Fire brigades that cover warehouses, tunnels and underground car parks keep asking us for something they can send in when it's too dangerous for a crew. I want a battery-driven tracked robot, worked by radio, that shows the operator what's ahead, drags its own hoses in and fights the fire with a remote-controlled water monitor. We'd build about 100 a year.

It should throw 40 L/s at 8 bar, stand 10 bar, and go from a straight jet to a fog of at least 100 degrees. Aim: 40 degrees each way and from level up to 75. It mustn't rear up or slide on wet concrete at full flow. It takes two 65 mm hoses on G2½ couplings. The monitor sits on a 2½ inch class 150 flange (139.7 mm bolt circle) and the nozzle on a 2½ inch NH thread, because brigades swap those. It has to pass a 1 m doorway and fit a lift car 1.6 m deep. Keep it under 420 kg, as the tail lift takes 500 with an attendant. I need 1.1 m/s on the flat, a steady 1.8 kN pull for the hoses, a dry 25 degree ramp without them, and 120 mm kerbs. On the way in it should carry 1,000 N of kit on its back.

Electrics are 48 V like our chargers, IP65, with 2.5 hours on a charge when it's mostly creeping, standing and aiming. It works close to radiant heat, so it must keep itself cool, and someone behind it must be able to stop it by hand. We have a normal special-vehicle works: machining, welding, sheet work, painting and assembly, with outside suppliers for castings, forgings, mouldings, extrusions, printing, gears, rubber and electronics.

---

**Keeping the nose down**

The jet sets the layout. At 8 bar water leaves at √(2 × 800,000 / 1,000) = 40 m/s, so 40 L/s pushes back with 40 × 40 = 1,600 N. That force acts at the height of the monitor and tries to lift the front of the robot about its rear wheels.

I start with an allowance of 330 kg. Adding up the pieces gives about 371 kg, or 3.64 kN. The centre of mass lies about 580 mm ahead of the rear idlers, which gives 3.64 × 0.58 = 2.1 kN m to hold the nose down. With the jet 5 degrees below level, the tilt axis 765 mm up and 181 mm ahead of the idlers, the reaction lifts with 1.25 kN m. The sprung bogies add 0.7 kN m. The nose stays down with about 0.15 kN m to spare, before the hoses pull.

So I don't chase mass. Hull and lid come to about 75 kg in S235 steel. The same thicknesses in aluminium would save some 50 kg, leave 1.8 kN m, and let the nose start to rise. Steel also welds and mends easily. The battery (29 kg) and the motors lie low in the hull.

The monitor could stand on the lid, nearer the middle of the tracks. Then 40 L/s would run through the electronics box, and the lid couldn't come off without breaking a water joint. I put it behind the hull, on a stainless manifold that takes both hoses. The nozzle fires over the lid and clears it by about 30 mm at its lowest aim. The price is leverage: at 45 degrees of pan, 1.13 kN pushes sideways 285 mm behind the middle of the ground run.

**Tracks and their drives**

Each track is 180 mm wide and lies flat for 933 mm. Its front is raised, with 147 mm under the sprocket, so a 120 mm kerb meets a rising belt. The hull clears the floor by 150 mm.

A 25 degree ramp takes 1.54 kN, plus 0.17 kN of rolling drag at 5 percent. At the sprocket's 103 mm working radius that is 88 N m a side. A 1.8 kN pull on the flat takes 102 N m. A 1.5 kW motor at 3,000 rpm through 25:1 gives 112 N m rated and 280 N m peak. Nine teeth of 72 mm at 120 rpm make 1.3 m/s.

Straight gearmotors across the hull don't fit: the gearboxes' mounting faces are 430 mm apart, and two 280 mm motors end to end need 560 mm before any gearing. Right-angle gearboxes let the motors lie lengthwise, side by side. Each sprocket shaft runs in two 6208 bearings in the side frame and floats on the gearbox's spline, so the track's pull stays out of the gearbox.

Fixed road wheels would be simpler, but over rubble the robot would rock on one pair. I keep the front wheels and idlers fixed and put two sprung bogies between them on each side. At rest a damper spring is pressed 6.4 mm at 61 N/mm; through levers of 75 and 104 mm that puts 0.28 kN on the bogie. The frames are 10 mm 6061 plates, laser cut and tied by posts. Wheels are turned, and all run on 6204 bearings.

**Water through two moving axes**

The manifold is 100 mm square tube with 6 mm walls, because flat sides make simple ports. At 10 bar the 88 mm flat sees 1 × 88² / (2 × 6²) = 108 MPa at its edges; 304 yields at about 205.

At the pan swivel, 10 bar on an 80 mm circle lifts the head with 5.0 kN. An angular contact bearing under the cover takes it, and a G2½ thread joins head and spindle. Four dog-point screws carry the pan torque. Their seats are drilled with the thread home, so pan body and spindle stay a pair.

For tilt, a fork with a swivel on each side would balance the water's thrust, but would need a second swivel and leave no side free for the drive. I use one swivel. A 25 mm stainless rod through it ties the elbow to the gear on the far side and carries (80² − 25²) × π/4 × 1 MPa = 4.5 kN. The elbow loops back to the middle, so the jet's reaction passes through both axes and the motors needn't hold it.

Elbow and nozzle weigh about 10 kg, centred 0.3 m out, with 2 kg of water at 0.5 m: 40 N m before seal friction. The tilt worm drive is rated at 70 N m. Pan has to hold about 17 N m across a 25 degree slope, and has 45 N m. Both worms have a lead angle of 4.8 degrees, which locks at a friction above about 0.08, so neither axis has a brake. Shaking can free a greased worm, so this has to be tested with the jet on; an axis that creeps needs a brake.

The pattern sleeve slides over the barrel past a fixed baffle. Its 400 N actuator hangs 95 mm off the axis, and the two guide bands stand 116 mm apart. The sleeve would jam at a friction of 116 / (2 × 95) = 0.6; PTFE bands have about 0.15.

**How it gets made**

At 100 a year, laser and brake suit the hull and the yellow rim, with no tooling. Pan body and elbow have curved passages, so they are sand cast in A356 round cores and machined at the joints. The other monitor housings are milled or turned from 6061. The box over the tilt gear is printed in PA12; a sealed cap beneath it keeps the water out, so the box is only a drained shroud.

I buy motors, gearboxes, tracks, dampers, worm wheels, valves, lamps, camera and all electronics but the controller board.

**Power, leads and the stop**

A 48 V, 60 Ah battery feeds a 160 A fuse, an isolator, a contactor and two drivers. Together the drivers can peak at 200 A, and the battery gives 300 A for 10 s. The electronics sit on one tray above the battery. Every lead enters through a gland, and coiled leads follow pan and tilt. Six spray nozzles on the rim throw fans of water outward as a screen against heat, fed through a solenoid valve by 12 mm tube.

The stop button stands on the rear right corner of the rim. Either of its two contacts cuts every drive and lets the track brakes close.

**Building and servicing it**

The hull is welded first, then its motor seat and frame pads are faced. The gearmotors go on this seat, and a spigot on each gearbox flange centres the side frame's inner bearing housing. Frame screws are tightened next and motor screws last. The track is levered over the idler with the jack screw slack; the idler has 44 mm of travel, and a spanner reaches the jack through windows in the inner plate. Battery, tray, lid and rim follow. The monitor is built on the bench as base, head and nozzle, which go on in that order. For service, 36 screws free the lid.

**Against the brief**

- Doorway: met, 884 mm over the spray nozzles, at any pan angle.
- Lift car: met, 1,385 mm with couplings.
- Mass: met at about 371 kg, though 41 kg over my allowance.
- Speed: met, 1.3 m/s.
- Pull and ramp: the ramp is met on torque, though with the kit on its back it takes about 112 N m a side, the whole rating. The pull would too at 10 percent drag instead of my guessed 5, so drag has to be measured; a higher one needs a slower gearbox. Grip is to be tested; pull and ramp need friction of about 0.49 and 0.47.
- Kerb: to be tested.
- Aim: met, 45 degrees each way and −5 to 85. On the nose, the aerial would stand in the jet's way about 9 degrees left of ahead, near level and below, and a hit would end radio control. So it stands on the rim's rear left corner. With the nozzle level and 45 degrees left, it is 150 mm beside the nozzle's axis and 290 mm behind its mouth. Its range there has to be tested.
- Flow: to be tested. With the baffle's edge level with the end of the barrel, the gap would be about 1,170 mm² at its tightest, which needs a discharge coefficient of 0.86 with the full 8 bar at the nozzle, and the bends take some of that. One velocity head lost, 0.7 bar, raises it to 0.90. So the stem holds the baffle 2 mm further out: the gap is about 1,520 mm² and needs 0.69. If it does better, more than 40 L/s comes out and pushes harder. This test therefore comes before those for rearing and sliding, with the robot tied down, and the stem is faced shorter until the flow is right.
- Jet and fog: to be tested; the baffle throws water 60 degrees off the axis, and the sleeve, when out, turns it into a jet.
- 10 bar: to be tested on each welded manifold and each monitor. The 66 mm ports weaken the manifold's flats and have to be worked out first.
- Rearing: to be tested. The sum leaves only 0.15 kN m, which hoses pulling back with 0.57 kN at 265 mm height would use up. At 330 kg the nose would begin to rise. But the dampers can stretch only 4.4 mm more, so the bogies lift the front wheels by about 12 mm at most. Then their push is gone, 2.1 − 1.25 = 0.85 kN m still holds the nose, and the hoses would have to pull with 3.2 kN to lift it further. Even that lift stays open: the buyer has to say whether it counts as rearing. If so, the springs must push less.
- Sliding: to be tested. A level jet needs friction of 0.44, one 5 degrees down 0.46, and at full pan it can slew the robot on a slippery floor. The operator then turns the robot toward the fire or raises the jet. A gyro on the controller board senses a turn that the tracks haven't made, and the controller is then to raise the jet unasked, which isn't in the model yet: 30 degrees up, the jet needs only 1.39 / (3.64 + 0.80) = 0.31. The tilt drive takes 3 s to get there, so the test must show how far the robot slews meanwhile. If it slides, it needs ballast; 420 kg would bring the 0.44 down to 0.39.
- Kit on its back: met for the lid, as 1,000 N spread over the 5 mm lid gives about 12 MPa, and on a 100 mm circle in its middle about 60, against a yield of 235. The lid has no lashing points, so four eyes are welded across the top of the rim. On the ramp the kit pulls with 0.42 kN. Kerbs jolt it harder, so each eye is sized for 2 kN, twice the kit's weight: 19 mm above the rim, that bends the 10 mm plate with 60 MPa. The rim's 3 mm sheet under the weld is still to be worked out. The load blocks low aim until it is taken off.
- Running time: to be tested. 2.88 kWh over 2.5 hours allows 1.15 kW on average; both motors at full power would empty it in under an hour.
- 48 V, hose, flange and nozzle connections: met. The four M16 screws hold the monitor without dowels. In the flange, dowels would keep off a monitor without holes for them; in the pan housing they would keep this monitor off other flanges.
- IP65 and heat: to be tested. The shut hull has no fan, so the heat of motors and drivers at a steady pull must be calculated beforehand.
- Hand stop: met, reached from behind, 25 mm from the rim's rear edge.
- Radio and view ahead: to be tested in smoke, with the camera and lamps on the nose; the operator's console has yet to be designed.

Track motors, lamps and camera are flameproof types, but the gasketed hull is no explosion-proof enclosure, so the robot isn't for gas atmospheres.

design.py (build123d, millimetres) builds the pieces and their assembly, and ends with product, the parts list, where each made piece names the folder of its shop programs. Its other words: bodies: what moves as one, the first standing still; joins: how the copies of a body hold; joints: a tree, each at 0 in the pose drawn; flexible: thin and springy; stops: copies that meet at the end of a range; loops: pins that close a linkage; couples: gears, screws, belts and cables; springs: their two ends; cables: drawn only; order: each copy with the way it comes from, and how far; show: about six seconds of the product at work; bends: pressed aside as the other moves; carries: the load of its use; yearly: how many are made in a year; spec: the ratings, loads, sizes and flows of such a product; drives: what moves each axis; tools: tool points with their payload; tolerances: datums, sizes and fits that matter, by piece. Part 1 of 5:

FILE: design.py
"""Tracked firefighting and inspection robot, 40 L/s. X runs across to its left, it drives toward -Y, Z is up."""

import functools
import math
from collections import namedtuple

from build123d import *


X, Y, Z = Vector(1, 0, 0), Vector(0, 1, 0), Vector(0, 0, 1)
SIDES = (1, -1)
BASE = (Align.CENTER, Align.CENTER, Align.MIN)
PITCH = {3: 0.5, 4: 0.7, 5: 0.8, 6: 1, 8: 1.25, 10: 1.5, 12: 1.75, 16: 2}
CLEAR = {3: 3.4, 4: 4.5, 5: 5.5, 6: 6.6, 8: 9, 10: 11, 12: 13.5, 16: 19}
LEAD_IN, PRESS = 1, 0.04  # the chamfer at the mouth of a seat; how much a pin or bush is over its reamed hole
WASHER_T, FIT = 1.6, 0.02  # of a bearing's rings, one is so much tight, and the other has so much play

# Track and running gear; points are (y, z)
TRACK_X, TRACK_W, TRACK_LINKS = 310, 180, 40
CORD, CARCASS, TREAD = 7, 16, 35  # from the track's inner face
SIPE_PITCH, SIPE_W, SIPE_DEPTH = 10, 2, 1  # the fine grooves in the lugs
TRACK_BOW = 330  # the stiff track bows out between sprocket and front wheel
BAR_H, HORN_H, HORN_IN, HORN_OUT = 14, 20, 12, 28  # drive bars and guide horns
SPROCKET, SPROCKET_R, SPROCKET_T, SPROCKET_TEETH = (-520, 278), 96, 20, 9
SPROCKET_SEAT, SPROCKET_PCD, SPROCKET_FLANGE, SHAFT_BORE = 56, 80, 12, 30
IDLER_R, IDLER_HUB = 95, 41
IDLER = (561, TREAD + IDLER_R)
WHEEL_R, WHEEL_HALF, WHEEL_GROOVE = 42, 60, 31
AXLE_Z = TREAD + WHEEL_R
FRONT_WHEEL = (-372, AXLE_Z)
Circlip = namedtuple("Circlip", "groove slot t lug back gap eye")
AXLE_CLIP, CLEVIS_CLIP = Circlip(19, 1.3, 1.2, 4, 2.6, 3.6, 2), Circlip(9.6, 1.1, 1, 3.3, 1.8, 1.8, 1.5)  # DIN 471
AXLE_END, AXLE_POCKET = 16, 6.5
PLATE_T, FRAME_HALF = 10, 61
OVERLAY_HALF = FRAME_HALF + PLATE_T
BOSS, BOSS_PCD, BOGIE_SPAN, BOGIE_Z, BOGIE_HALF, CHEEK_GAP = (-58, 252), 64, 126, 90, 66, 1
BOSS_D, BOSS_T, BOSS_LUG_R, BOSS_FOOT_R, ARM_T, ARM_OFF, ARM_Z, ARM_HUB_D = 80, 25, 14, 19, 20, 22, 155, 34
PIVOT, PIVOT_SEAT, ARM_PIN_SEAT, BOGIE_STOP_R, STOP_PIN, STOP_SEAT = 20, 12, 15, 32, 10, 14
PIVOT_BUSH, BUSH_L, BUSH_FLANGE_D, BUSH_FLANGE_T, END_PLAY, BOGIE_SWING = 23, 11, 30, 1.5, 0.2, (-22, 15)
SIDE_PLAY = BUSH_FLANGE_T + END_PLAY
BOGIE_SCREWS = [(y, z) for y in (-17, 17) for z in (-34, -4)]
BOGIE_END_R, BOGIE_APEX = 30, 58
# A coil-over damper on each arm gives its bogie 35 mm of travel. At rest a bogie bears 0.28 kN, and it meets the damper's rubber at 1.2 kN.
DAMPER_L, DAMPER_STROKE, DAMPER_D, DAMPER_ROD, DAMPER_PIN, DAMPER_EYE, EYE_R, CLEVIS_W, BUFFER_L = 150, 25, 26, 10, 10, (112, 4), 11, 31, 6
SPRING_D, SPRING_SEAT_D, SPRING_SEAT_T, SPRING_ENDS, SPRING_WIRE = 44, 46, 5, (30, 27), 6
CLEVIS_PIN_L, CLEVIS_HEAD, EYE_BUSH, EYE_BUSH_L = 35, (18, 4), 12, 15
ROLLER_Y, ROLLER_R, ROLLER_W, ROLLER_LIFT = (-310, -135, 140), 35, 30, 0.5
SPACER_PITCH = 38
POST_D, TENSION_T, TENSION_RIM, JACK_D, JACK_L, JACK_NUT, JACK_WINDOW = 16, 20, 10, 12, 150, (18, 10.8), (24, 82)
FRONT_SPACERS = [(-382, 245), (-382, 170)]
MIDDLE_SPACERS = [(-382, 321), (219, 233), (219, 177), (219, 123)]
YOKE_SPACERS = [(428, 195), (428, 123)]
TENSION_Y, TENSION_PITCH, FRAME_END, YOKE_FRONT, YOKE_TOP, YOKE_END = 316, 49, 485, 397, 227, (572, 137)
TENSION_BACK, TENSION_ON = 24, 20  # the idler's travel; the slots for it are longer than the yoke covers
HUB_PCD, HOUSING_D, HOUSING_L = 130, 150, 28
PADS, PAD_PITCH, FRAME_WASHER = [(-250, 260), (135, 200)], 44, (13, 24, 2.5)
B6204, B6208, B7201, B7005, B61816 = (20, 47, 14), (40, 80, 18), (12, 32, 10), (25, 47, 12), (80, 100, 10)  # ball bearings

# Track drive
MOTOR_X, GEARBOX, GEAR_RATIO = 97, 90, 25
GEAR_FACE, GEAR_FLANGE_T, GEAR_PCD, GEAR_PILOT = 215, 14, 100, 80
HOUSING_BORE, GEAR_SPIGOT_L, SPLINE_MINOR, SPLINE_MAJOR, SPLINE_W, SPLINE_L, SPLINE_PLAY = 70, 27, 23, 28, 6, 42, 0.2  # spline ISO 14
MOTOR_D, MOTOR_PCD, MOTOR_FLANGE_D, MOTOR_FLANGE_T, MOTOR_END = 130, 160, 190, 20, 430
MOTOR_SEAT_D, MOTOR_SEAT_T, MOTOR_SEAL = 198, 6, (178, 4, 2.3)  # the O-ring's groove: mean diameter, width, depth

# Hull
HULL_X, HULL_FRONT, HULL_REAR, HULL_TOP = 328, -294, 287, 558
WALL_T, END_T, FLANGE_T, FLANGE_W, GASKET_T, GASKET_SQUEEZE, LID_T = 4, 6, 12, 26, 2, 0.25, 5
LID_Z = HULL_TOP + FLANGE_T + GASKET_T - GASKET_SQUEEZE
TUB_X, TUB_Z, TUB_R, RIB_W, RIB_H = 215, 150, 5, 28, 186
SPONSON_Z, SPONSON_SLOPE = 403, 7.6
HULL_Y, HULL_L = (HULL_FRONT + HULL_REAR) / 2, HULL_REAR - HULL_FRONT
LID_SCREW_COUNT, SUNK_HEAD = 10, 11.2  # screws along each edge of the lid; the head of an M5 countersunk screw
LAMP_ENTRIES, AERIAL_ENTRY, ENTRY_Z, ENTRY_L, ENTRY_HOLE = (298, -270, 28), 235, 462, 14, 22
ENTRY_X, ENTRY_THREAD, AERIAL_THREAD = (*LAMP_ENTRIES, AERIAL_ENTRY), 20, 12  # both threads have a pitch of 1.5
REAR_GLANDS, SMALL_GLANDS = [(270, 385), (-120, 440)], [(105, 440), (-205, 445)]  # (x, z)
ISOLATOR, CHARGE_SOCKET, PANEL_HOLE = (-105, 375), (-165, 375), 22.3  # (x, z), between the tracks and over the manifold
RAIL_Y, RAIL_Z, RAIL, TRAY_T, TRAY_X = (-240, 224), 435, 30, 5, 285
BATTERY, BATTERY_Y, TIE_X, CRADLE_T = (330, 240, 225), 87, 185, 10
TRAY_Z = RAIL_Z + TRAY_T
BOARD, BOARD_T, BOARD_AT, BOARD_POST = (150, 100), 1.6, (-185, 110), 10
BOARD_HOLES = [(sx * (BOARD[0] / 2 - 5), sy * (BOARD[1] / 2 - 5)) for sx in SIDES for sy in SIDES]
# Each socket's mouth on the board's edge, and the way it faces
PLUGS = {**{name: ((x, -BOARD[1] / 2), (0, -1)) for name, x in (("right lamp", -50), ("left lamp", -15), ("camera", 20), ("drivers", 55))},
         **{name: ((BOARD[0] / 2, y), (1, 0)) for name, y in (("radio", -25), ("contactor", 0), ("supply", 20))},
         **{name: ((x, BOARD[1] / 2), (0, 1)) for name, x in (("monitor", -45), ("valve", -10), ("stop", 15), ("pan", 36))}}
Unit = namedtuple("Unit", "size places")
DRIVER, CONVERTER = Unit((120, 130, 45), [(MOTOR_X, -145), (-MOTOR_X, -145)]), Unit((75, 100, 32), [(215, 110)])
RADIO, CONTACTOR, FUSE = Unit((70, 100, 28), [(225, -110)]), Unit((46, 44, 55), [(0, 70)]), Unit((30, 70, 30), [(90, 110)])
FUSE_BLOCK, UNIT_EAR = Unit((40, 70, 30), [(141, 110)]), 8

# Rim
RIM_X, RIM_W, RIM_T, RIM_R = 400, 38, 3, 3
RIM_FRONT, RIM_REAR, RIM_BOTTOM, RIM_TOP = -500, 340, 408, 528
NOSE_LOW, NOSE_HIGH, NOSE_BREAK, CHIN_BREAK, NOSE_BACK, NOSE_EAR = 435, 487, -420, -305, -367, -326
RIM_IN = RIM_X - RIM_W
RIM_DRAIN, RIM_DRAIN_INSET = 8, 20  # each side of the rim drains at both ends of its floor
NOSE_SLOPE = math.degrees(math.atan2(RIM_TOP - NOSE_HIGH, NOSE_BREAK - RIM_FRONT))
NOSE_SCREWS, NOSE_END_T = [(-473, 452), (-425, 477), (-379, 503)], 8
BRACKET_Y, BRACKET_Z, BRACKET_L, BRACKET_H, BRACKET_T, BRACKET_PITCH = (-184, 214), 467, 104, 106, 5, (78, 66)
RETURN_X, RETURN_W, STOP_BUTTON = 140, 45, (-280, 315)  # the stop button stands in the open, on the rear corner
SPRAY_Y, SPRAY_X, SPRAY_Z, SPRAY_THREAD, SPRAY_PITCH, TEE_L = (-305, 38), 145, 460, 13.16, 1.337, 50  # thread G1/4
LAMP_X, LAMP_D, CAMERA_D, LAMP_BOSS, LAMP_FOOT_Y, LAMP_RISE, EAR_T, LOCK_R = 298, 88, 76, 4, -456, 68, 2.5, 9
LAMP_FACE, LAMP_BACK, CAMERA_BACK, GLAND_L, FOOT_PITCH = 52, 60, 70, 50, 44
AERIAL, AERIAL_H = (280, 315), 186  # on the other rear corner, out of the jet's way
LASH_Y, LASH_T, LASH_H, LASH_HOLE = (-250, 250), 10, 38, 20  # the lashing eyes end below the top of the lid

# Pipework
PAN_Y, PIPE_D, PIPE_WALL, WATERWAY = 380, 76, 5, 65
MANIFOLD, MANIFOLD_T, MANIFOLD_X, MANIFOLD_Z, CHEEK_T, VALVE_X = 100, 6, 204, 265, 8, 105
INLET_X, INLET_END, INLET_THREAD, INLET_PITCH, INLET_GRIP = 160, 700, 75.18, 2.309, 24  # thread G2 1/2
DECK_Z, DECK_T, DECK_D, DECK_PCD = 478, 20, 178, 139.7  # flange 2 1/2 inch class 150

# Monitor; its own sizes run from the point where the pan and tilt axes cross
TILT_Z, TILT_POSE, TILT_RANGE, PAN_RANGE = 765, 11, (-5, 85), 45
OVERRUN, END_PIN, PAN_STOP_R, TILT_STOP_R, LUG_W, LUG_H = 2, (10, 22), 62, 31, 16, 14  # hard stops stand just outside both ranges
MODULE, WORM_D, WORM_L, PAN_TEETH, TILT_TEETH, PAN_W, TILT_W, BACKLASH = 2, 24, 40, 64, 40, 16, 20, 0.2
LEAD_ANGLE = math.degrees(math.asin(MODULE / WORM_D))
AXIAL_MODULE = MODULE / math.cos(math.radians(LEAD_ANGLE))
LEAD = math.pi * AXIAL_MODULE
PAN_CENTRES, TILT_CENTRES = (round((AXIAL_MODULE * n + WORM_D) / 2, 1) + 0.1 for n in (PAN_TEETH, TILT_TEETH))
WORM_FRONT, MOTOR_SPIGOT, TANG_W, TANG_L, WORM_SHIM = 44, 4, 4, 6, (22, 32, 0.5)
PAN_LEFT, PAN_RIGHT, PAN_HALF, PAN_H, PAN_COVER_T = 108, -100, 74, 90, 15
PAN_GEAR_Z, PAN_FLOOR, PAN_ROOM, WHEEL_SEAT, WHEEL_PCD = 60, 40, 140, 86, 100  # above the deck
PAN_COVER_SCREWS, COVER_PIN, COVER_PIN_AT = [(x, y) for x in (-88, -45, 45) for y in (-64, 64)], (4, 45), (-74, -66)
PAN_MOTOR, TILT_MOTOR = (56, 105, 60, 24, 5), (45, 78, 48, 19, 4)  # diameter, length, flange, half pitch and size of its screws
SWIVEL, SWIVEL_GAP, SEAL_PLAY, SEAL_CORD, SEAL_W, WEEP = 80, 0.3, 0.1, 3, 4, 4
SEAL_DEPTH, MOVING_SEAL_DEPTH, SWIVEL_GROOVE_W = 2.4, 2.6, 3.6  # an O-ring that rests is squeezed a fifth, one that slides an eighth
NECK_R, NECK_Z, NECK_SCREW, BODY_R, BODY_MOUTH, BODY_PAD = 48, -180, 13, 58, -56, 43
# The neck is screwed on the spindle by hand: a G2 1/2 thread takes the water's thrust, an O-ring on the pilot seals it, and the dog points of four screws
# carry the pan torque (1 kN each at 160 N m). Their seats are drilled through the neck's holes with the thread home, and the two stay a pair.
NECK_STEP, NECK_SOCKET, NECK_SEAL, THREAD_RELIEF, NECK_ANGLES = 28, 50, 22, 5, (45, 135, 225, 315)
NECK_THREAD, NECK_SCREW_L, DOG_D, DOG_L, DOG_SEAT = 8, 12, 5.5, 4, 3.5
PAN_SHIM, TILT_SHIM = (90, 99.8, 0.5), (90, 99.8, 1)  # each is chosen at assembly to leave its axis 0.05 of end play at most
ROD_D, ROD_PIN, ROD_PIN_L, ROD_ENDS, ROD_PINS, ROD_SEALS, DOWEL = 25, 10, 40, (-184, 114), (-172, 102), (-161, 34), (6, 20)
ROD_CORD, ROD_GROOVE = 2, (28.4, 2.7)
CASE_X, CASE_T, CASE_FRONT, CASE_REAR, CASE_LOW, CASE_ROOM, CASE_PCD, TILT_GEAR_X = 45, 54, -62, 48, -78, 89, 70, 75
BOX_X, BOX_HUMP_X, BOX_HUMP_R, BOX_WALL, BOX_STEP_X, BOX_STEP = 138, 104, 57, 3, 114, 11
BOX_OUTLINE = [(-75, -108, 14), (20, -112, 30), (55, -100, 30), (131, -100, 10), (131, 42, 10), (-42, 42, 30), (-75, -5, 40)]
BOX_SCREW, BOX_FOOT_SCREW, BOX_FEED, BOX_OUTLET, BOX_DRAIN = (81, -53), (54, -45), (112, -5, -112), (68, -62, 26), (85, 14)
BoxGland = namedtuple("BoxGland", "thread flats height cord")
FEED_GLAND, OUTLET_GLAND, BOX_GLAND_L = BoxGland(16, 18, 21, 8), BoxGland(12, 14, 19, 6), 6
ELBOW_R, ELBOW_BORE_R, ELBOW_FACE, ELBOW_START, ELBOW_BEND, ELBOW_BACK_BEND, ELBOW_SWING = 48, 37, -58, -70, 55, 60, 55
OUTLET, OUTLET_R, NIPPLE_FLANGE_T = 255, 55, 8
SOCKET_D, SOCKET_L, OUTLET_PCD = 84, 12, 97
GAUGE_S, GAUGE_BOSS, GAUGE_THREAD, GAUGE_PITCH = 208, 57, 9.73, 0.907  # thread G1/8
NOZZLE_THREAD, NOZZLE_PITCH, NIPPLE_L, SPIDER_D, SPIDER_T, SPIDER_ARM = 77.9, 3.387, 25, 69, 16, 6  # thread 2 1/2 inch NH
NOZZLE_GASKET, NOZZLE_SQUEEZE = (WATERWAY, 76, 3), 0.5
UNION_NUT, UNION_COLLAR, UNION_NUT_D, UNION_COLLAR_D, UNION_GRIP = (264, 299), 318, 112, 116, 20
BARREL_D, BARREL_SHOULDER, BARREL_END, STEM_D, STEM_END, BAFFLE_D = 108, 339, 503, 16, 492, 76
MOUTH, SLEEVE_BACK, SLEEVE_STEP, SLEEVE_D, SLEEVE_STEP_D, COLLAR, COLLAR_D, SLEEVE_TRAVEL = 535, 362, 435, 140, 124, (461, 488), 143, (-22, 0)
# The sleeve slides on two PTFE bands, 116 apart, and is pushed 95 off its axis: at a friction of 0.15 they take a quarter of the push, and it would lock
# only at 0.6. Metal never meets metal
GUIDE_D, GUIDE_GAP, GUIDE_PLAY, GUIDE_BANDS, BAND_W, BAND_T, BARREL_SEALS = 100, 0.4, 0.1, (378, 494), 9.7, 1.5, (368, 482)
POST_SEAT, POST_TIP = 12, 8  # pressed into the collar, and pinning this to the sleeve
POST_S, PUSH_OFF, PUSH_ROD, SADDLE_S, SADDLE_ANGLE, PUSH_END = sum(COLLAR) / 2, 95, 14, 329, 32, 512


# ---------------------------------------------------------------- drawing aids

def polar(r, angle):
    return r * math.cos(math.radians(angle)), r * math.sin(math.radians(angle))


def ring(pcd, count, start=0, centre=(0, 0)):
    return [tuple(c + v for c, v in zip(centre, polar(pcd / 2, start + 360 * k / count))) for k in range(count)]


def pairs(points, pitch=SPACER_PITCH):
    return [(y + s * pitch / 2, z) for y, z in points for s in SIDES]


def at(x, y, z, up=Z, right=None):
    return Plane((x, y, z), x_dir=right, z_dir=up).location


def corner(before, point, after, r):
    """Start, middle and end of the arc that rounds a corner."""
    a, b = (before - point).normalized(), (after - point).normalized()
    half = math.radians(a.get_angle(b)) / 2
    return point + a * (r / math.tan(half)), point + (a + b).normalized() * (r / math.sin(half) - r), point + b * (r / math.tan(half))


def outline(points, plane=Plane.XY):
    """A sketch through corners (u, v) or (u, v, radius)."""
    if sum(a[0] * b[1] - b[0] * a[1] for a, b in zip(points, points[1:] + points[:1])) < 0:
        points = points[::-1]
    spots = [Vector(p[0], p[1]) for p in points]
    arcs = [corner(spots[k - 1], spots[k], spots[(k + 1) % len(spots)], p[2]) if len(p) > 2 and p[2] else (spots[k],) for k, p in enumerate(points)]
    edges = []
    for arc, following in zip(arcs, arcs[1:] + arcs[:1]):
        if len(arc) > 1:
            edges.append(Edge.make_three_point_arc(*arc))
        if (arc[-1] - following[0]).length > 1e-5:
            edges.append(Edge.make_line(arc[-1], following[0]))
    return plane * Face(Wire(edges))


def half_section(points):
    """The sketch of a turned piece, (radius, z), to revolve about Z."""
    return outline(points, Plane.XZ)


def oblong(u0, u1, v0, v1, r=0, plane=Plane.XY):
    return outline([(u0, v0, r), (u1, v0, r), (u1, v1, r), (u0, v1, r)], plane)


def folded(points, t, r, plane=Plane.XY):
    """The section of bent sheet: its outer face runs anticlockwise through the points."""
    spots = [Vector(*p) for p in points]
    normals = [Z.cross((b - a).normalized()) for a, b in zip(spots, spots[1:])]
    inner = [p + (m + n) * (t / (1 + m.dot(n))) for p, m, n in zip(spots, normals[:1] + normals, normals + normals[-1:])]
    bend = lambda k, radius: radius if 0 < k < len(spots) - 1 else 0
    return outline([(p.X, p.Y, bend(k, r + t)) for k, p in enumerate(spots)] + [(p.X, p.Y, bend(k, r)) for k, p in enumerate(inner)][::-1], plane)


def arc_slot(centre, r, angle, swing, width):
    """A slot in which a pin of that width swings both ways about a centre."""
    spot = lambda radius, turn: Vector(*centre) + Vector(*polar(radius, angle + turn))
    tip = lambda s: spot(r, s * swing) + Vector(*polar(width / 2, angle + s * (swing + 90)))
    near, far, arc = r - width / 2, r + width / 2, Edge.make_three_point_arc
    return Face(Wire([arc(spot(far, -swing), spot(far, 0), spot(far, swing)), arc(spot(far, swing), tip(1), spot(near, swing)),
                      arc(spot(near, swing), spot(near, 0), spot(near, -swing)), arc(spot(near, -swing), tip(-1), spot(far, -swing))]))


def pierce(points, d, plane=Plane.XY, reach=100):
    """Plain holes right through the piece that is being built."""
    with BuildSketch(plane) as holes:
        with Locations(*points):
            Circle(d / 2)
    extrude(holes.sketch, reach, both=True, mode=Mode.SUBTRACT)


def rod(start, along, d, length, mode=Mode.ADD):
    with Locations(at(*start, along)):
        Cylinder(d / 2, length, align=BASE, mode=mode)


def block(x0, x1, y0, y1, z0, z1, r=0, mode=Mode.ADD):
    extrude(oblong(x0, x1, y0, y1, r, Plane.XY.offset(z0)), z1 - z0, mode=mode)


# kind: tap, tap through, drill, sunk, ream or flat; spare: how many pitches a tap's drill goes deeper than its thread
Bore = namedtuple("Bore", "kind at along d depth pitch spare", defaults=[None, 3])


def drilled(hole):
    """Diameter and depth of the drill that makes a hole."""
    pitch = hole.pitch or PITCH.get(hole.d, 0)
    if hole.kind.startswith("tap"):
        return round((hole.d - pitch) * 20 + 0.01) / 20, hole.depth + hole.spare * pitch
    return (hole.d - 0.2, hole.depth + 1) if hole.kind == "ream" else (hole.d, hole.depth)


def bore(holes):
    """Drilled, countersunk, reamed and tapped holes in the piece that is being built."""
    for hole in holes:
        d, depth = drilled(hole)
        step = [(d / 2, hole.depth), (d / 2, depth)] if d < hole.d else []
        point = 0 if hole.kind == "flat" else d / 2 / math.tan(math.radians(59))
        mouth = [(SUNK_HEAD / 2, -1), (SUNK_HEAD / 2, 0), (d / 2, (SUNK_HEAD - d) / 2)] if hole.kind == "sunk" else [(hole.d / 2, -1)]
        profile = half_section([(0, -1), *mouth, (hole.d / 2, hole.depth), *step, (0, depth + point)])
        add(at(*hole.at, hole.along) * Solid.revolve(profile, 360, Axis.Z), mode=Mode.SUBTRACT)


def stepped_bore(mouth, along, steps, seats):
    """Bores (diameter, depth) from one mouth; those that are seats for a bearing or seal begin with a lead-in."""
    profile, above = [(0, 0)], 0
    for d, depth in steps:
        profile += [*([(d / 2 + LEAD_IN, above), (d / 2, above + LEAD_IN)] if d in seats else [(d / 2, above)]), (d / 2, depth)]
        above = depth
    add(at(*mouth, along) * Solid.revolve(half_section(profile + [(0, above)]), 360, Axis.Z), mode=Mode.SUBTRACT)


def turned(profile, holes=()):
    with BuildPart() as piece:
        revolve(half_section(profile))
        bore(holes)
    return piece.part


def radial(kind, r, z, angles, d, depth):
    return [Bore(kind, (*polar(r, a), z), Vector(*polar(-1, a)), d, depth) for a in angles]


def seal_groove(r, z, depth=SEAL_DEPTH, width=SEAL_W):
    """Corners of an O-ring groove in a shaft, in rising z."""
    return [(r, z - width / 2), (r - depth, z - width / 2), (r - depth, z + width / 2), (r, z + width / 2)]


def ring_groove(centre, along, d, width):
    """An O-ring groove in a bore."""
    rod(Vector(*centre) - along * (width / 2), along, d, width, Mode.SUBTRACT)


def hex_socket(mouth, along, key, depth):
    extrude(outline(ring(key / math.cos(math.pi / 6), 6), Plane(mouth, z_dir=along)), depth, mode=Mode.SUBTRACT)


def screw_head(foot, along, d, height):
    """The head of a screw that belongs to a bought unit."""
    rod(Vector(*foot) - along, along, d, height + 1)
    hex_socket(Vector(*foot) + along * height, -along, d / 2, height * 0.6)


def both_ends(half):
    """A turned profile that is the same at both ends, from its half above z = 0."""
    return half + [(p[0], -p[1], *p[2:]) for p in half[::-1]]


# ---------------------------------------------------------------- tracks and running gear

BOGIE_Y = [BOSS[0] + s * BOGIE_SPAN for s in (-1, 1)]
TRACK_WHEELS = [(SPROCKET, SPROCKET_R), (FRONT_WHEEL, WHEEL_R), (IDLER, IDLER_R)]


def run_normal(a, b):
    """The outward direction of the straight run from one wheel to the next."""
    line = Vector(*b[0]) - Vector(*a[0])
    return Vector(*polar(1, math.degrees(math.atan2(line.Y, line.X) - math.acos((a[1] - b[1]) / line.length))))


def bow_centre():
    """The centre of the arc that touches sprocket and front wheel from outside."""
    a, b, line = TRACK_BOW - SPROCKET_R, TRACK_BOW - WHEEL_R, Vector(*FRONT_WHEEL) - Vector(*SPROCKET)
    return Vector(*SPROCKET) + line.normalized().rotate(Axis.Z, math.degrees(math.acos((a * a + line.length ** 2 - b * b) / (2 * a * line.length)))) * a


def track_path(depth):
    """The edges of the loop at a depth in the track, anticlockwise from the front of the sprocket."""
    bow = bow_centre()
    wheels = [TRACK_WHEELS[0], (bow, TRACK_BOW), *TRACK_WHEELS[1:], TRACK_WHEELS[0]]
    normals = [-X, *((Vector(*p) - bow).normalized() for p in (SPROCKET, FRONT_WHEEL)), *(run_normal(a, b) for a, b in zip(wheels[2:], wheels[3:])), -X]
    arcs = [Edge.make_three_point_arc(*(Vector(*c) + n * (r + depth) for n in (a, Z.cross(a - b).normalized(), b)))
            for (c, r), a, b in zip(wheels, normals, normals[1:])]
    return arcs[:2] + [edge for a, b in zip(arcs[2:], arcs[3:]) for edge in (a, Edge.make_line(a @ 1, b @ 0))] + arcs[-1:]


TOP_RUN = run_normal(TRACK_WHEELS[-1], TRACK_WHEELS[0])
ROLLERS = [(y, SPROCKET[1] + (SPROCKET_R - ROLLER_R + ROLLER_LIFT - (y - SPROCKET[0]) * TOP_RUN.X) / TOP_RUN.Y) for y in ROLLER_Y]
HUB_SCREWS = ring(HUB_PCD, 8, 0, SPROCKET)
BOSS_SCREWS = ring(BOSS_PCD, 4, 0, BOSS)
TENSION_SCREWS = [(TENSION_Y + k * TENSION_PITCH, z) for _, z in YOKE_SPACERS for k in (-1, 0, 1)]
PLAIN_SCREWS = pairs(MIDDLE_SPACERS) + BOSS_SCREWS + TENSION_SCREWS
(YOKE_Y, YOKE_HIGH), (_, YOKE_LOW) = YOKE_SPACERS
JACK_Z, JACK_Y = (YOKE_HIGH + YOKE_LOW) / 2, (TENSION_Y, YOKE_Y - SPACER_PITCH / 2)  # the fixed block, and the yoke's


def make_track():
    def tread(grow, level):
        side = [(-TRACK_W / 2 + 3 - grow / 3, -26 - grow), (-42 + grow / 2, -26 - grow), (-32 + grow / 2, -9 - grow), (30, -9 - grow), (38, -2 - grow),
                (TRACK_W / 2 - 3 + grow / 3, -2 - grow)]
        return outline(side + [(-u, -v) for u, v in side], Plane.XY.offset(level - CORD))

    def tooth(root, tip, height, x):
        return outline([(-root / 2, 2 - CORD), (root / 2, 2 - CORD), (tip / 2, -CORD - height), (-tip / 2, -CORD - height)], Plane.YZ.offset(x))

    with BuildPart() as lug:
        loft([tread(8, CARCASS - 8), tread(0, TREAD)], ruled=True)
        with Locations(Plane.XY.offset(TREAD - CORD - SIPE_DEPTH)):
            with GridLocations(SIPE_PITCH, 0, TRACK_W // SIPE_PITCH - 1, 1):
                Box(SIPE_W, TRACK_W / 2, SIPE_DEPTH, align=BASE, mode=Mode.SUBTRACT)
    with BuildPart() as guide:
        extrude(tooth(20, 12, BAR_H, -HORN_IN), 2 * HORN_IN)
        for x in (-HORN_OUT, HORN_IN):
            extrude(tooth(30, 14, HORN_H, x), HORN_OUT - HORN_IN)
    cord = track_path(CORD)
    pitch, links = sum(edge.length for edge in cord) / TRACK_LINKS, []
    for k in range(TRACK_LINKS):
        run, edges = k * pitch, list(cord)
        while run > edges[0].length:
            run -= edges.pop(0).length
        share = run / edges[0].length
        links.append(at(*(edges[0] @ share), (edges[0] % share).cross(Z), Z))
    with BuildPart() as track:
        extrude(Face(Wire(track_path(CARCASS)), [Wire(track_path(0))]), TRACK_W / 2, both=True)
        with Locations(*links):
            add([lug.part, guide.part])
        block(SPROCKET[0], IDLER[0] + IDLER_R, -TREAD, 0, -TRACK_W, TRACK_W, mode=Mode.SUBTRACT)  # the floor flattens the lugs under the end wheels
    return track.part


SPROCKET_HOLES = [Bore("drill", (*p, SPROCKET_T), -Z, CLEAR[10], SPROCKET_T + 1) for p in ring(SPROCKET_PCD, 6)]


def make_sprocket():
    with BuildPart() as sprocket:
        with BuildSketch():
            Circle(SPROCKET_R)
            root = SPROCKET_R - BAR_H - 1
            with PolarLocations(0, SPROCKET_TEETH, 180):
                add(outline([(root, -8, 5), (SPROCKET_R + 4, -16), (SPROCKET_R + 4, 16), (root, 8, 5)]), mode=Mode.SUBTRACT)
        extrude(amount=SPROCKET_T)
        pierce([(0, 0)], SPROCKET_SEAT + 0.3)
        bore(SPROCKET_HOLES)
    return sprocket.part


SHAFT_SHOULDER = FRAME_HALF - HOUSING_L
SHAFT_ENDS, JOURNAL_R, HOUSING_R = (-70, SHAFT_SHOULDER + B6208[2] + 2), (B6208[0] + FIT) / 2, (B6208[1] + FIT) / 2
SHAFT_TAPS = [Bore("tap through", (*p, -SPROCKET_T / 2 - SPROCKET_FLANGE), Z, 10, SPROCKET_FLANGE) for p in ring(SPROCKET_PCD, 6)]
SHAFT_PROFILE = [(SPLINE_MAJOR / 2 + 1, SHAFT_ENDS[0]), (19, SHAFT_ENDS[0]), (JOURNAL_R, SHAFT_ENDS[0] + 1), (JOURNAL_R, -SHAFT_SHOULDER), (25, -SHAFT_SHOULDER),
                 (25, -SPROCKET_T / 2 - SPROCKET_FLANGE),
                 (52, -SPROCKET_T / 2 - SPROCKET_FLANGE), (52, -SPROCKET_T / 2), (SPROCKET_SEAT / 2, -SPROCKET_T / 2), (SPROCKET_SEAT / 2, SPROCKET_T / 2 + 1),
                 (25, SPROCKET_T / 2 + 4), (25, SHAFT_SHOULDER),
                 (JOURNAL_R, SHAFT_SHOULDER), (JOURNAL_R, SHAFT_ENDS[1] - 1), (19, SHAFT_ENDS[1]), (SHAFT_BORE / 2, SHAFT_ENDS[1]),
                 (SHAFT_BORE / 2, SHAFT_ENDS[0] + SPLINE_L), (SPLINE_MINOR / 2, SHAFT_ENDS[0] + SPLINE_L), (SPLINE_MINOR / 2, SHAFT_ENDS[0] + 2)]


def spline_corners(play=0):
    """The six straight-sided teeth of the spline, drawn in by play."""
    w, tip = (SPLINE_W - play) / 2, SPLINE_MAJOR / 2 - play
    return [tuple(Vector(*p).rotate(Axis.Z, 60 * k))[:2] for k in range(6) for p in ((tip, -w), (tip, w), polar(2 * w, 30))]


def make_sprocket_shaft():
    with BuildPart() as shaft:  # it floats on the gearbox's greased spline, which bears 50 MPa at the peak torque
        revolve(half_section(SHAFT_PROFILE))
        extrude(outline(spline_corners(), Plane.XY.offset(SHAFT_ENDS[0])), SPLINE_L, mode=Mode.SUBTRACT)
        bore(SHAFT_TAPS)
    return shaft.part


HOUSING_PROFILE = [(HOUSING_BORE / 2 + LEAD_IN, 0), (HOUSING_D / 2 - 1, 0), (HOUSING_D / 2, 1), (HOUSING_D / 2, HOUSING_L - 1), (HOUSING_D / 2 - 1, HOUSING_L),
                   (HOUSING_R + 1, HOUSING_L), (HOUSING_R, HOUSING_L - 1), (HOUSING_R, HOUSING_L - B6208[2]),
                   (HOUSING_BORE / 2, HOUSING_L - B6208[2]), (HOUSING_BORE / 2, LEAD_IN)]
HOUSING_TAPS = [Bore("tap", (*p, 0), Z, 8, 19) for p in ring(HUB_PCD, 8)]


def make_bearing_housing():
    with BuildPart() as housing:
        revolve(half_section(HOUSING_PROFILE))
        bore(HOUSING_TAPS)
    return housing.part


# The flange centres the gearbox in its recess, and the inner bearing housing on a spigot that reaches through both plates
GEAR_RECESS, GEAR_SPIGOT_R, GEAR_SPIGOT_END, GEAR_SPIGOT_BORE = 8.5, (HOUSING_BORE - 2 * FIT) / 2, GEAR_FLANGE_T + GEAR_SPIGOT_L, 50
GEAR_FLANGE_PROFILE = [(GEAR_PILOT / 2 + 0.5, 0), (79, 0), (80, 1), (80, GEAR_FLANGE_T), (GEAR_SPIGOT_R, GEAR_FLANGE_T), (GEAR_SPIGOT_R, GEAR_SPIGOT_END - LEAD_IN),
                       (GEAR_SPIGOT_R - LEAD_IN, GEAR_SPIGOT_END), (GEAR_SPIGOT_BORE / 2, GEAR_SPIGOT_END), (GEAR_SPIGOT_BORE / 2, GEAR_RECESS),
                       (GEAR_PILOT / 2, GEAR_RECESS), (GEAR_PILOT / 2, 0.5)]
GEAR_FLANGE_HOLES = ([Bore("drill", (*p, GEAR_FLANGE_T), -Z, CLEAR[8], GEAR_FLANGE_T + 1) for p in ring(HUB_PCD, 8)]
                     + [Bore(kind, (*p, GEAR_FLANGE_T), -Z, d, depth) for kind, d, depth in (("drill", CLEAR[6], GEAR_FLANGE_T + 1), ("flat", 11, 7))
                        for p in ring(GEAR_PCD, 4, 45)])


def make_gearbox_flange():
    with BuildPart() as flange:
        revolve(half_section(GEAR_FLANGE_PROFILE))
        bore(GEAR_FLANGE_HOLES)
    return flange.part


def frame_plate():
    """What the outer and the inner plate of a side frame share."""
    y, z, r = *SPROCKET, 88
    with BuildPart() as plate:
        extrude(outline([(y - r, z + 102, r), (FRAME_END, 220, 6), (FRAME_END, 103, 6), (175, 103, 8), (156, 165, 20), (-190, 215, 110),
                         (-292, 153, 25), (-425, 153, 15), (-450, z - r, 20), (y - r, z - r, r)]), PLATE_T)
        pierce(HUB_SCREWS + pairs(FRONT_SPACERS) + PLAIN_SCREWS, CLEAR[8])
        with BuildSketch():
            with Locations(*[(y + (TENSION_ON - TENSION_BACK) / 2, z) for y, z in YOKE_SPACERS]):
                SlotCenterToCenter(SPACER_PITCH + TENSION_BACK + TENSION_ON, CLEAR[8])
        extrude(amount=PLATE_T, mode=Mode.SUBTRACT)
    return plate.part


def make_side_plate():
    return frame_plate()


ROLLER_TAPS = [Bore("tap through", (*p, PLATE_T), -Z, 12, PLATE_T) for p in ROLLERS]


def make_inner_plate():
    with BuildPart() as plate:
        add(frame_plate())
        pierce([SPROCKET], HOUSING_BORE + 1)
        pierce(pairs(PADS, PAD_PITCH), CLEAR[12])
        with BuildSketch():  # a spanner reaches the jack's nuts through these, from under the manifold
            with Locations(*pairs([(TENSION_Y, JACK_Z)], TENSION_T + JACK_WINDOW[0] + 4)):
                RectangleRounded(*JACK_WINDOW, 4)
        extrude(amount=PLATE_T, mode=Mode.SUBTRACT)
        bore(ROLLER_TAPS)
    return plate.part


def axle_pockets(points, face, depth=AXLE_POCKET):
    """Blind seats for axle ends, in the face that looks up (1) or down (-1)."""
    return [Bore("flat", (*p, PLATE_T * (face > 0)), Z * -face, AXLE_END, depth) for p in points]


def front_plate():
    y, z, r, leg = *SPROCKET, 90, 39
    with BuildPart() as plate:
        extrude(outline([(y - r, z + r, r), (y + 54, z + r, r), (-420, 282, 45), (FRONT_WHEEL[0] + leg, 282, 35), (FRONT_WHEEL[0] + leg, 44, leg),
                         (FRONT_WHEEL[0] - leg, 44, leg), (FRONT_WHEEL[0] - leg, z - r, 75), (y - r, z - r, r)]), PLATE_T)
        pierce(HUB_SCREWS + pairs(FRONT_SPACERS), CLEAR[8])
    return plate.part


def make_front_plate(side=1):
    with BuildPart() as plate:
        add(front_plate())
        bore(axle_pockets([FRONT_WHEEL], -side))
    return plate.part


LEG_HOLES = [Bore("ream", (*FRONT_WHEEL, PLATE_T), -Z, AXLE_END, PLATE_T + 1)]


def make_inner_front_plate():
    with BuildPart() as plate:
        add(front_plate())
        pierce([SPROCKET], HOUSING_BORE + 1)
        bore(LEG_HOLES)
    return plate.part


def make_idler_plate(side=1):
    y, z, r = *YOKE_END, 77
    with BuildPart() as plate:
        extrude(outline([(YOKE_FRONT, YOKE_TOP, 16), (YOKE_FRONT, 104, 12), (490, 104, 40), (y - 34, z - r, 70), (y + r, z - r, r), (y + r, z + r, r)]), PLATE_T)
        pierce(pairs(YOKE_SPACERS), CLEAR[8])
        bore(axle_pockets([IDLER], -side))
    return plate.part


FRAME_POST_PROFILE = both_ends([(0, FRAME_HALF), (POST_D / 2 - 0.5, FRAME_HALF), (POST_D / 2, FRAME_HALF - 0.5)])
FRAME_POST_TAPS = [Bore("tap", (0, 0, s * FRAME_HALF), Z * -s, 8, 19) for s in SIDES]


def make_frame_post():
    return turned(FRAME_POST_PROFILE, FRAME_POST_TAPS)


TENSION_HALF = YOKE_HIGH - JACK_Z
TENSION_HOLES = ([Bore("drill", (0, 0, TENSION_T), -Z, CLEAR[JACK_D], TENSION_T + 1)]
                 + [Bore("tap", (s * FRAME_HALF, y * TENSION_HALF, TENSION_T / 2), X * -s, 8, 19) for s in SIDES for y in SIDES])


def make_tension_block():
    with BuildPart() as plate:  # one stands in the frame and one in the idler's yoke, with the jack screw between them
        block(-FRAME_HALF, FRAME_HALF, -TENSION_HALF - TENSION_RIM, TENSION_HALF + TENSION_RIM, 0, TENSION_T)
        bore(TENSION_HOLES)
    return plate.part


ARM_END, DAMPER_RISE, EYE_REACH = (BOGIE_SPAN - ARM_OFF, BOGIE_Z - ARM_Z), BOSS[1] - ARM_Z, math.hypot(*DAMPER_EYE)
DAMPER_FITTED = math.hypot(DAMPER_EYE[0], DAMPER_RISE - DAMPER_EYE[1])


def arm_angle(length):
    """How far the arm is lifted when its damper has this length."""
    return math.degrees(math.asin((DAMPER_RISE ** 2 + EYE_REACH ** 2 - length ** 2) / (2 * DAMPER_RISE * EYE_REACH)) - math.atan2(*DAMPER_EYE[::-1]))


ARM_RANGE = [round(arm_angle(length), 2) for length in (DAMPER_L, DAMPER_L - DAMPER_STROKE)]
ARM_SEATS = [Bore("ream", (*p, ARM_T), -Z, d, ARM_T + 1) for p, d in ((ARM_END, PIVOT_BUSH), (DAMPER_EYE, EYE_BUSH))]


def make_swing_arm():
    """It is welded to its hub, and carries the bogie at its end and the damper above that.
    Both faces are milled, as its thickness sets the bogie's end play.."""
    (u, v), (a, b), end, boss, back, belly, slot = ARM_END, DAMPER_EYE, 26, 14, -5, -29, STOP_PIN + 5.5
    swing = (BOGIE_SWING[1] - BOGIE_SWING[0]) / 2 - math.degrees((slot - STOP_PIN) / 2 / BOGIE_STOP_R)
    with BuildPart() as arm:
        extrude(outline([(0, 0), (0, 13), (18, 13, 15), (50, back, 40), (a - boss, back, 6), (a - boss, b + boss, boss), (u + end, b + boss, boss),
                         (u + end, v - end, end), (u - end, v - end, end), (u - end - 6, belly, 12), (18, belly, 20), (0, -14)]), ARM_T)
        pierce([(0, 0)], ARM_HUB_D)
        extrude(arc_slot(ARM_END, BOGIE_STOP_R, 90 + sum(BOGIE_SWING) / 2, swing, slot), ARM_T, dir=Z, mode=Mode.SUBTRACT)
        bore(ARM_SEATS)
    return arm.part


ARM_HUB_HALF = FRAME_HALF - BOSS_T - SIDE_PLAY
ARM_HUB_PROFILE = both_ends([(PIVOT_BUSH / 2, ARM_HUB_HALF), (ARM_HUB_D / 2 - 1, ARM_HUB_HALF), (ARM_HUB_D / 2, ARM_HUB_HALF - 1)])


def make_arm_hub():
    return turned(ARM_HUB_PROFILE)


def make_pivot_bush():
    r, flange = (PIVOT_BUSH + PRESS) / 2, BUSH_FLANGE_D / 2
    return turned([(PIVOT / 2, BUSH_FLANGE_T - BUSH_L), (r, BUSH_FLANGE_T - BUSH_L), (r, 0), (flange, 0), (flange, BUSH_FLANGE_T), (PIVOT / 2, BUSH_FLANGE_T)])


BOSS_L, BOSS_FOOT = FRAME_HALF - ARM_T / 2 - 0.5, (ARM_OFF + BOSS_FOOT_R, -DAMPER_RISE - BOSS_FOOT_R)
BOSS_OUTLINE = [*((s * BOSS_FOOT[0], BOSS_FOOT[1], BOSS_FOOT_R) for s in SIDES), *((-s * BOSS_FOOT[0], BOSS_D / 2, BOSS_D / 2) for s in SIDES)]
BOSS_LUG = (-ARM_OFF - BOSS_LUG_R, ARM_OFF + BOSS_LUG_R, -BOSS_LUG_R, BOSS_LUG_R, BOSS_LUG_R - 1)
BOSS_TAPS = [Bore("tap", (*p, 0), Z, 8, 17) for p in ring(BOSS_PCD, 4)]
BOSS_SEATS = [hole for s in SIDES for hole in (Bore("flat", (s * ARM_OFF, -DAMPER_RISE, BOSS_T), -Z, PIVOT, ARM_PIN_SEAT + END_PLAY),
                                               Bore("ream", (s * ARM_OFF, 0, BOSS_L), -Z, DAMPER_PIN, 15))]


def make_pivot_boss():
    with BuildPart() as boss:  # one on each side plate
        extrude(outline(BOSS_OUTLINE), BOSS_T)
        extrude(oblong(*BOSS_LUG), BOSS_L)
        bore(BOSS_TAPS + BOSS_SEATS)
    return boss.part


# The damper lies along Z from its upper eye, and its pins along X
DAMPER_END = DAMPER_L - DAMPER_STROKE - SPRING_ENDS[1] - BUFFER_L  # the end of the body, which the rubber buffer meets
PISTON = DAMPER_END - 10 - DAMPER_L + DAMPER_FITTED  # the piston's face, which meets the body's end wall
SPRING_FOOT = DAMPER_FITTED - SPRING_ENDS[1]


def make_damper_body():
    r, seat = DAMPER_D / 2, SPRING_ENDS[0]
    with BuildPart() as body:
        revolve(half_section([(0, 6), (8, 6), (8, 16), (r, 20), (r, seat - SPRING_SEAT_T), (SPRING_SEAT_D / 2, seat - SPRING_SEAT_T), (SPRING_SEAT_D / 2, seat),
                              (r, seat), (r, DAMPER_END), (0, DAMPER_END)]))
        rod((-ARM_T / 2, 0, 0), X, 2 * EYE_R, ARM_T)
        rod((0, 0, DAMPER_END), -Z, DAMPER_ROD + 0.1, 10, Mode.SUBTRACT)
        rod((0, 0, DAMPER_END - 10), -Z, DAMPER_D - 6, DAMPER_STROKE + 15, Mode.SUBTRACT)
        pierce([(0, 0)], DAMPER_PIN + 0.05, Plane.YZ)
    return body.part


def make_damper_rod():
    r, piston, foot = DAMPER_ROD / 2, DAMPER_D / 2 - 3.05, SPRING_FOOT + SPRING_SEAT_T
    with BuildPart() as plunger:
        revolve(half_section([(0, PISTON - 10), (piston, PISTON - 10), (piston, PISTON), (r, PISTON), (r, SPRING_FOOT), (SPRING_SEAT_D / 2, SPRING_FOOT),
                              (SPRING_SEAT_D / 2, foot), (0, foot)]))
        extrude(oblong(-EYE_R, EYE_R, foot, DAMPER_FITTED, plane=Plane.YZ), CLEVIS_W / 2, both=True)
        rod((-CLEVIS_W / 2, 0, DAMPER_FITTED), X, 2 * EYE_R, CLEVIS_W)
        block(-ARM_T / 2 - 0.3, ARM_T / 2 + 0.3, -20, 20, foot + 3, DAMPER_FITTED + 20, mode=Mode.SUBTRACT)
        pierce([(0, DAMPER_FITTED)], DAMPER_PIN + 0.05, Plane.YZ)
    return plunger.part


def make_clevis_pin():
    """Its head and a circlip keep it in the damper's clevis, and it turns in the arm's bush.."""
    r, (head, height), end = (DAMPER_PIN - 0.05) / 2, CLEVIS_HEAD, -CLEVIS_PIN_L
    groove = seal_groove(r, -CLEVIS_W - END_PLAY - CLEVIS_CLIP.slot / 2, r - CLEVIS_CLIP.groove / 2, CLEVIS_CLIP.slot)
    return turned([(0, end), (r - 0.6, end), (r, end + 1), *groove, (r, 0), (head / 2, 0), (head / 2, height - 1), (head / 2 - 1, height), (0, height)])


def make_damper_buffer():
    return make_tube(DAMPER_ROD, DAMPER_D - 2, BUFFER_L, SPRING_FOOT - BUFFER_L)


def make_spring():
    return make_tube(SPRING_D - 2 * SPRING_WIRE, SPRING_D, SPRING_FOOT - SPRING_ENDS[0])


PIVOT_HALF = ARM_T / 2 + SIDE_PLAY + PIVOT_SEAT
ARM_PIN_HALF = FRAME_HALF - BOSS_T + ARM_PIN_SEAT
PIVOT_PROFILE, ARM_PIN_PROFILE = (both_ends([(0, half), (PIVOT / 2 - 1, half), (PIVOT / 2 - 0.025, half - 1)]) for half in (PIVOT_HALF, ARM_PIN_HALF))
PIVOT_TAPS = [Bore("tap", (0, 0, s * PIVOT_HALF), Z * -s, 8, 15) for s in SIDES]


def make_pivot_pin():
    return turned(PIVOT_PROFILE, PIVOT_TAPS)


def make_arm_pin():
    return turned(ARM_PIN_PROFILE)


BOGIE_AXLES = [(s * BOGIE_HALF, AXLE_Z - BOGIE_Z) for s in (-1, 1)]
BOGIE_BOTTOM, BOGIE_TIP = AXLE_Z - BOGIE_Z - BOGIE_END_R, BOGIE_HALF + 2.9 * BOGIE_END_R
BOGIE_OUTLINE = [(0, BOGIE_APEX, 25), (-BOGIE_TIP + 6, BOGIE_BOTTOM, BOGIE_END_R - 5), (BOGIE_TIP - 6, BOGIE_BOTTOM, BOGIE_END_R - 5)]
CHEEK_POCKETS = axle_pockets(BOGIE_AXLES, -1, AXLE_POCKET - 0.5 - CHEEK_GAP)


def make_bogie_cheek():
    with BuildPart() as cheek:
        extrude(outline(BOGIE_OUTLINE), PLATE_T)
        pierce(BOGIE_SCREWS, CLEAR[6])
        bore(CHEEK_POCKETS)
    return cheek.part


BLOCK_L, BLOCK_WEB, BLOCK_RELIEF = OVERLAY_HALF + CHEEK_GAP - ARM_T / 2 - SIDE_PLAY, 20, 20
BLOCK_OUTER = ([Bore("tap", (*p, BLOCK_L), -Z, 6, 13) for p in BOGIE_SCREWS]
               + [Bore("flat", (0, 0, BLOCK_L), -Z, 15, BLOCK_L - PIVOT_SEAT - BLOCK_WEB)])
BLOCK_INNER = [Bore("drill", (0, 0, 0), Z, CLEAR[8], PIVOT_SEAT + BLOCK_WEB + 1), Bore("flat", (0, 0, 0), Z, PIVOT, PIVOT_SEAT),
               Bore("ream", (0, BOGIE_STOP_R, 0), Z, STOP_PIN, STOP_SEAT)]
BLOCK_OUTLINE = [(0, BOGIE_APEX, 25), *[(s * y, z, r) for s, order in ((-1, 1), (1, -1))
                                        for y, z, r in [(42, 29, 1), (22, 8, 22), (22, BOGIE_BOTTOM, 2)][::order]]]
BLOCK_STEP = -20


def make_bogie_block():
    with BuildPart() as piece:
        extrude(outline(BLOCK_OUTLINE), BLOCK_L)
        block(-30, 30, BOGIE_BOTTOM - 1, BLOCK_STEP, 0, BLOCK_RELIEF, mode=Mode.SUBTRACT)  # clears the guide horns
        bore(BLOCK_OUTER + BLOCK_INNER)
    return piece.part


def bearing_mouth(half):
    """The seat of a 6204 in a hub that ends at half, from inside to outside."""
    r, floor = (B6204[1] - FIT) / 2, half - B6204[2]
    return [(14, floor - 1), (19.5, floor - 1), (19.5, floor), (r, floor), (r, half - 0.5), (r + 0.5, half)]


WHEEL_PROFILE = both_ends(bearing_mouth(WHEEL_HALF) + [(WHEEL_R - 2, WHEEL_HALF), (WHEEL_R, WHEEL_HALF - 2), (WHEEL_R, WHEEL_GROOVE), (20, WHEEL_GROOVE)])
IDLER_PROFILE = both_ends(bearing_mouth(IDLER_HUB) + [(IDLER_R - 12, IDLER_HUB), (IDLER_R - 8, WHEEL_HALF - 4), (IDLER_R - 2, WHEEL_HALF - 4),
                                                      (IDLER_R, WHEEL_HALF - 6), (IDLER_R, WHEEL_GROOVE), (40, WHEEL_GROOVE)])
ROLLER_PROFILE = both_ends([(8.1, ROLLER_W / 2 - 0.2), (ROLLER_R - 2, ROLLER_W / 2 - 0.2), (ROLLER_R, ROLLER_W / 2 - 2.2)])

def axle_profile(hub):
    """Its ends are pressed into the plates; the bearings slide on, and stand between a shoulder and a circlip."""
    end, r, seat, shoulder = OVERLAY_HALF + AXLE_POCKET - 0.5, (AXLE_END + PRESS) / 2, (B6204[0] - FIT) / 2, hub - B6204[2]
    groove = seal_groove(seat, hub + AXLE_CLIP.slot / 2, seat - AXLE_CLIP.groove / 2, AXLE_CLIP.slot)
    return both_ends([(0, end), (r - 0.5, end), (r, end - 0.5), (r, OVERLAY_HALF), (seat - 0.5, OVERLAY_HALF), (seat, OVERLAY_HALF - 1), *groove[::-1],
                      (seat, shoulder), (12.5, shoulder)])


def make_road_wheel():
    return turned(WHEEL_PROFILE)


def make_idler():
    return turned(IDLER_PROFILE)


def make_top_roller():
    return turned(ROLLER_PROFILE)


def make_wheel_axle():
    return turned(axle_profile(WHEEL_HALF))


def make_idler_axle():
    return turned(axle_profile(IDLER_HUB))


# ---------------------------------------------------------------- gearmotor: the axes cross at the origin, the motor lies along +Y, the output points to +X

OUT_PLANE, IN_PLANE = Plane.YZ, Plane(origin=(0, 0, 0), x_dir=Z, z_dir=Y)
GEAR_HALF, GEAR_NOSE, BEVEL_OUT, BEVEL_IN, RING_L = GEARBOX / 2, GEAR_FACE - MOTOR_X, 54, 64, 28
OUT_RING, IN_RING, ADAPTER, MOTOR_FACE, MOTOR_WALL = 82, 80, 116, 150, HULL_FRONT - MOTOR_SEAT_T - SPROCKET[0]


def octagon(half, cut, plane):
    return outline([p for a in range(4) for p in [tuple(Vector(half, s * (half - cut)).rotate(Axis.Z, 90 * a))[:2] for s in (-1, 1)]], plane)


def make_gearbox_case():
    h = GEAR_HALF
    with BuildPart() as case:
        extrude(outline([(-h, BEVEL_IN), (-h, -4), (-4, -h), (BEVEL_OUT, -h), (BEVEL_OUT, h), (h, h), (h, BEVEL_IN)]), h, both=True)
        chamfer(case.edges().filter_by(Plane.XY), 2)
        extrude(octagon(h - 1, 10, OUT_PLANE.offset(BEVEL_OUT)), OUT_RING - BEVEL_OUT)
        extrude(octagon(h - 1, 10, IN_PLANE.offset(BEVEL_IN)), IN_RING - BEVEL_IN)
        for plane in (OUT_PLANE.offset(h - 4), IN_PLANE.offset(h + 7)):  # the seams of its two end covers
            with BuildSketch(plane):
                Rectangle(2 * h + 2, 2 * h + 2)
                add(octagon(h - 0.6, 2, Plane.XY), mode=Mode.SUBTRACT)
            extrude(amount=0.8, mode=Mode.SUBTRACT)
        screw_head((h - 18, -h, 0), -Y, 9, 1.5)  # oil plug
        rod((0, 0, 0), X, 66, OUT_RING, Mode.SUBTRACT)
        rod((0, 0, 0), Y, 66, IN_RING, Mode.SUBTRACT)
    return case.part


def make_gearbox_ring():
    with BuildPart() as gear:
        extrude(octagon(GEAR_HALF - 1, 12, Plane.XY), RING_L)
        chamfer(gear.edges().filter_by(Plane.XY), 0.8)
        pierce([(0, 0)], 68)
        for x, y in ring(GEAR_PCD + 4, 4, 45):  # flutes for the screws that hold the stages together
            rod((x, y, 0), Z, 9, RING_L, Mode.SUBTRACT)
    return gear.part


NOSE_TAPS = [Bore("tap", (GEAR_NOSE, *p), -X, 6, GEAR_NOSE - OUT_RING - RING_L) for p in ring(GEAR_PCD, 4, 45)]


def make_gearbox_nose():
    with BuildPart() as nose:
        extrude(octagon(GEAR_HALF, 9, OUT_PLANE.offset(OUT_RING + RING_L)), GEAR_NOSE - OUT_RING - RING_L)
        rod((GEAR_NOSE, 0, 0), X, GEAR_PILOT - 0.05, 8)
        pierce([(0, 0)], 30.1, OUT_PLANE, 200)
        ring_groove((GEAR_NOSE, 0, 0), X, 50.1, 10.06)
        pierce(ring(GEAR_PCD, 4, 45), 6, OUT_PLANE, 200)
    return nose.part


def make_gearbox_adapter():
    with BuildPart() as adapter:
        extrude(octagon(GEAR_HALF, 10, IN_PLANE.offset(IN_RING + RING_L)), ADAPTER - IN_RING - RING_L)
        extrude(octagon(MOTOR_D / 2, 3, IN_PLANE.offset(ADAPTER)), MOTOR_FACE - ADAPTER)
        pierce([(0, 0)], 50, IN_PLANE, 200)
        for s in SIDES:  # plugs over the clamp of the motor's shaft
            screw_head((0, (ADAPTER + MOTOR_FACE) / 2, s * MOTOR_D / 2), Z * s, 12, 1)
    return adapter.part


OUTPUT_START = TRACK_X + SHAFT_ENDS[0] - MOTOR_X


def make_gearbox_shaft():
    start, end, r = OUTPUT_START - 1, OUTPUT_START + SPLINE_L, (SPLINE_MINOR - SPLINE_PLAY) / 2
    with BuildPart() as shaft:  # bevel wheel, planet carrier, and splined output shaft with its bearing
        revolve(outline([(17, 0), (17, 16), (29, 28), (36, 28), (36, 12), (OUT_RING + 2, 12), (OUT_RING + 2, 33), (OUT_RING + RING_L - 2, 33),
                         (OUT_RING + RING_L - 2, 15), (GEAR_NOSE - 5, 15), (GEAR_NOSE - 5, 25), (GEAR_NOSE + 5, 25), (GEAR_NOSE + 5, 15),
                         (start, 15), (start, r), (end, r), (end + 1, r - 1), (end + 1, 0)]), Axis.X)
        extrude(outline(spline_corners(SPLINE_PLAY / 2), OUT_PLANE.offset(start)), end - start)
    return shaft.part


def about_y(points):
    with BuildPart() as piece:
        revolve(outline(points), Axis.Y)
    return piece.part


STATOR, BRAKE, ENCODER = (MOTOR_FACE + 50, MOTOR_FACE + 170), (MOTOR_END - 85, MOTOR_END - 42), (MOTOR_END - 42, MOTOR_END - 18)
MOTOR_TAPS = [Bore("tap", (x, MOTOR_WALL, z), -Y, 8, 16) for x, z in ring(MOTOR_PCD, 4, 45)]


def make_motor_case():
    r, y = MOTOR_D / 2, MOTOR_FACE
    with BuildPart() as case:
        revolve(outline([(12.1, y), (r + 8, y), (r + 8, y + 12), (r + 12, y + 12), (r + 12, y + 24), (r, y + 32), (r, MOTOR_WALL - MOTOR_FLANGE_T),
                         (MOTOR_FLANGE_D / 2, MOTOR_WALL - MOTOR_FLANGE_T), (MOTOR_FLANGE_D / 2, MOTOR_WALL), (r, MOTOR_WALL),
                         (r, MOTOR_END, 6), (0, MOTOR_END), (0, MOTOR_END - 8), (r - 7, MOTOR_END - 8), (r - 7, BRAKE[0]), (12.1, BRAKE[0]),
                         (12.1, BRAKE[0] - 12), (r - 7, BRAKE[0] - 12), (r - 7, y + 24), (12.1, y + 24)]), Axis.Y)
        for tap in MOTOR_TAPS:
            rod(tap.at, tap.along, tap.d, tap.depth, Mode.SUBTRACT)
        for x in (-22, 22):
            rod((x, MOTOR_END, 0), Y, 24, 10)
    return case.part


def make_motor_stator():
    return about_y([(35, STATOR[0]), (MOTOR_D / 2 - 7, STATOR[0]), (MOTOR_D / 2 - 7, STATOR[1]), (35, STATOR[1])])


def make_motor_rotor():
    return about_y([(0, 17), (16, 17), (28, 29), (28, 36), (12, 36), (12, IN_RING + 2), (33, IN_RING + 2), (33, IN_RING + RING_L - 2),
                    (12, IN_RING + RING_L - 2), (12, STATOR[0]), (34, STATOR[0]),
                    (34, STATOR[1]), (12, STATOR[1]), (12, BRAKE[0]), (9.5, BRAKE[0]), (9.5, ENCODER[1]), (0, ENCODER[1])])


def make_motor_brake():
    return about_y([(9.6, BRAKE[0] + 1), (20, BRAKE[0] + 1), (20, BRAKE[0]), (51.5, BRAKE[0]), (51.5, BRAKE[1]), (9.6, BRAKE[1])])
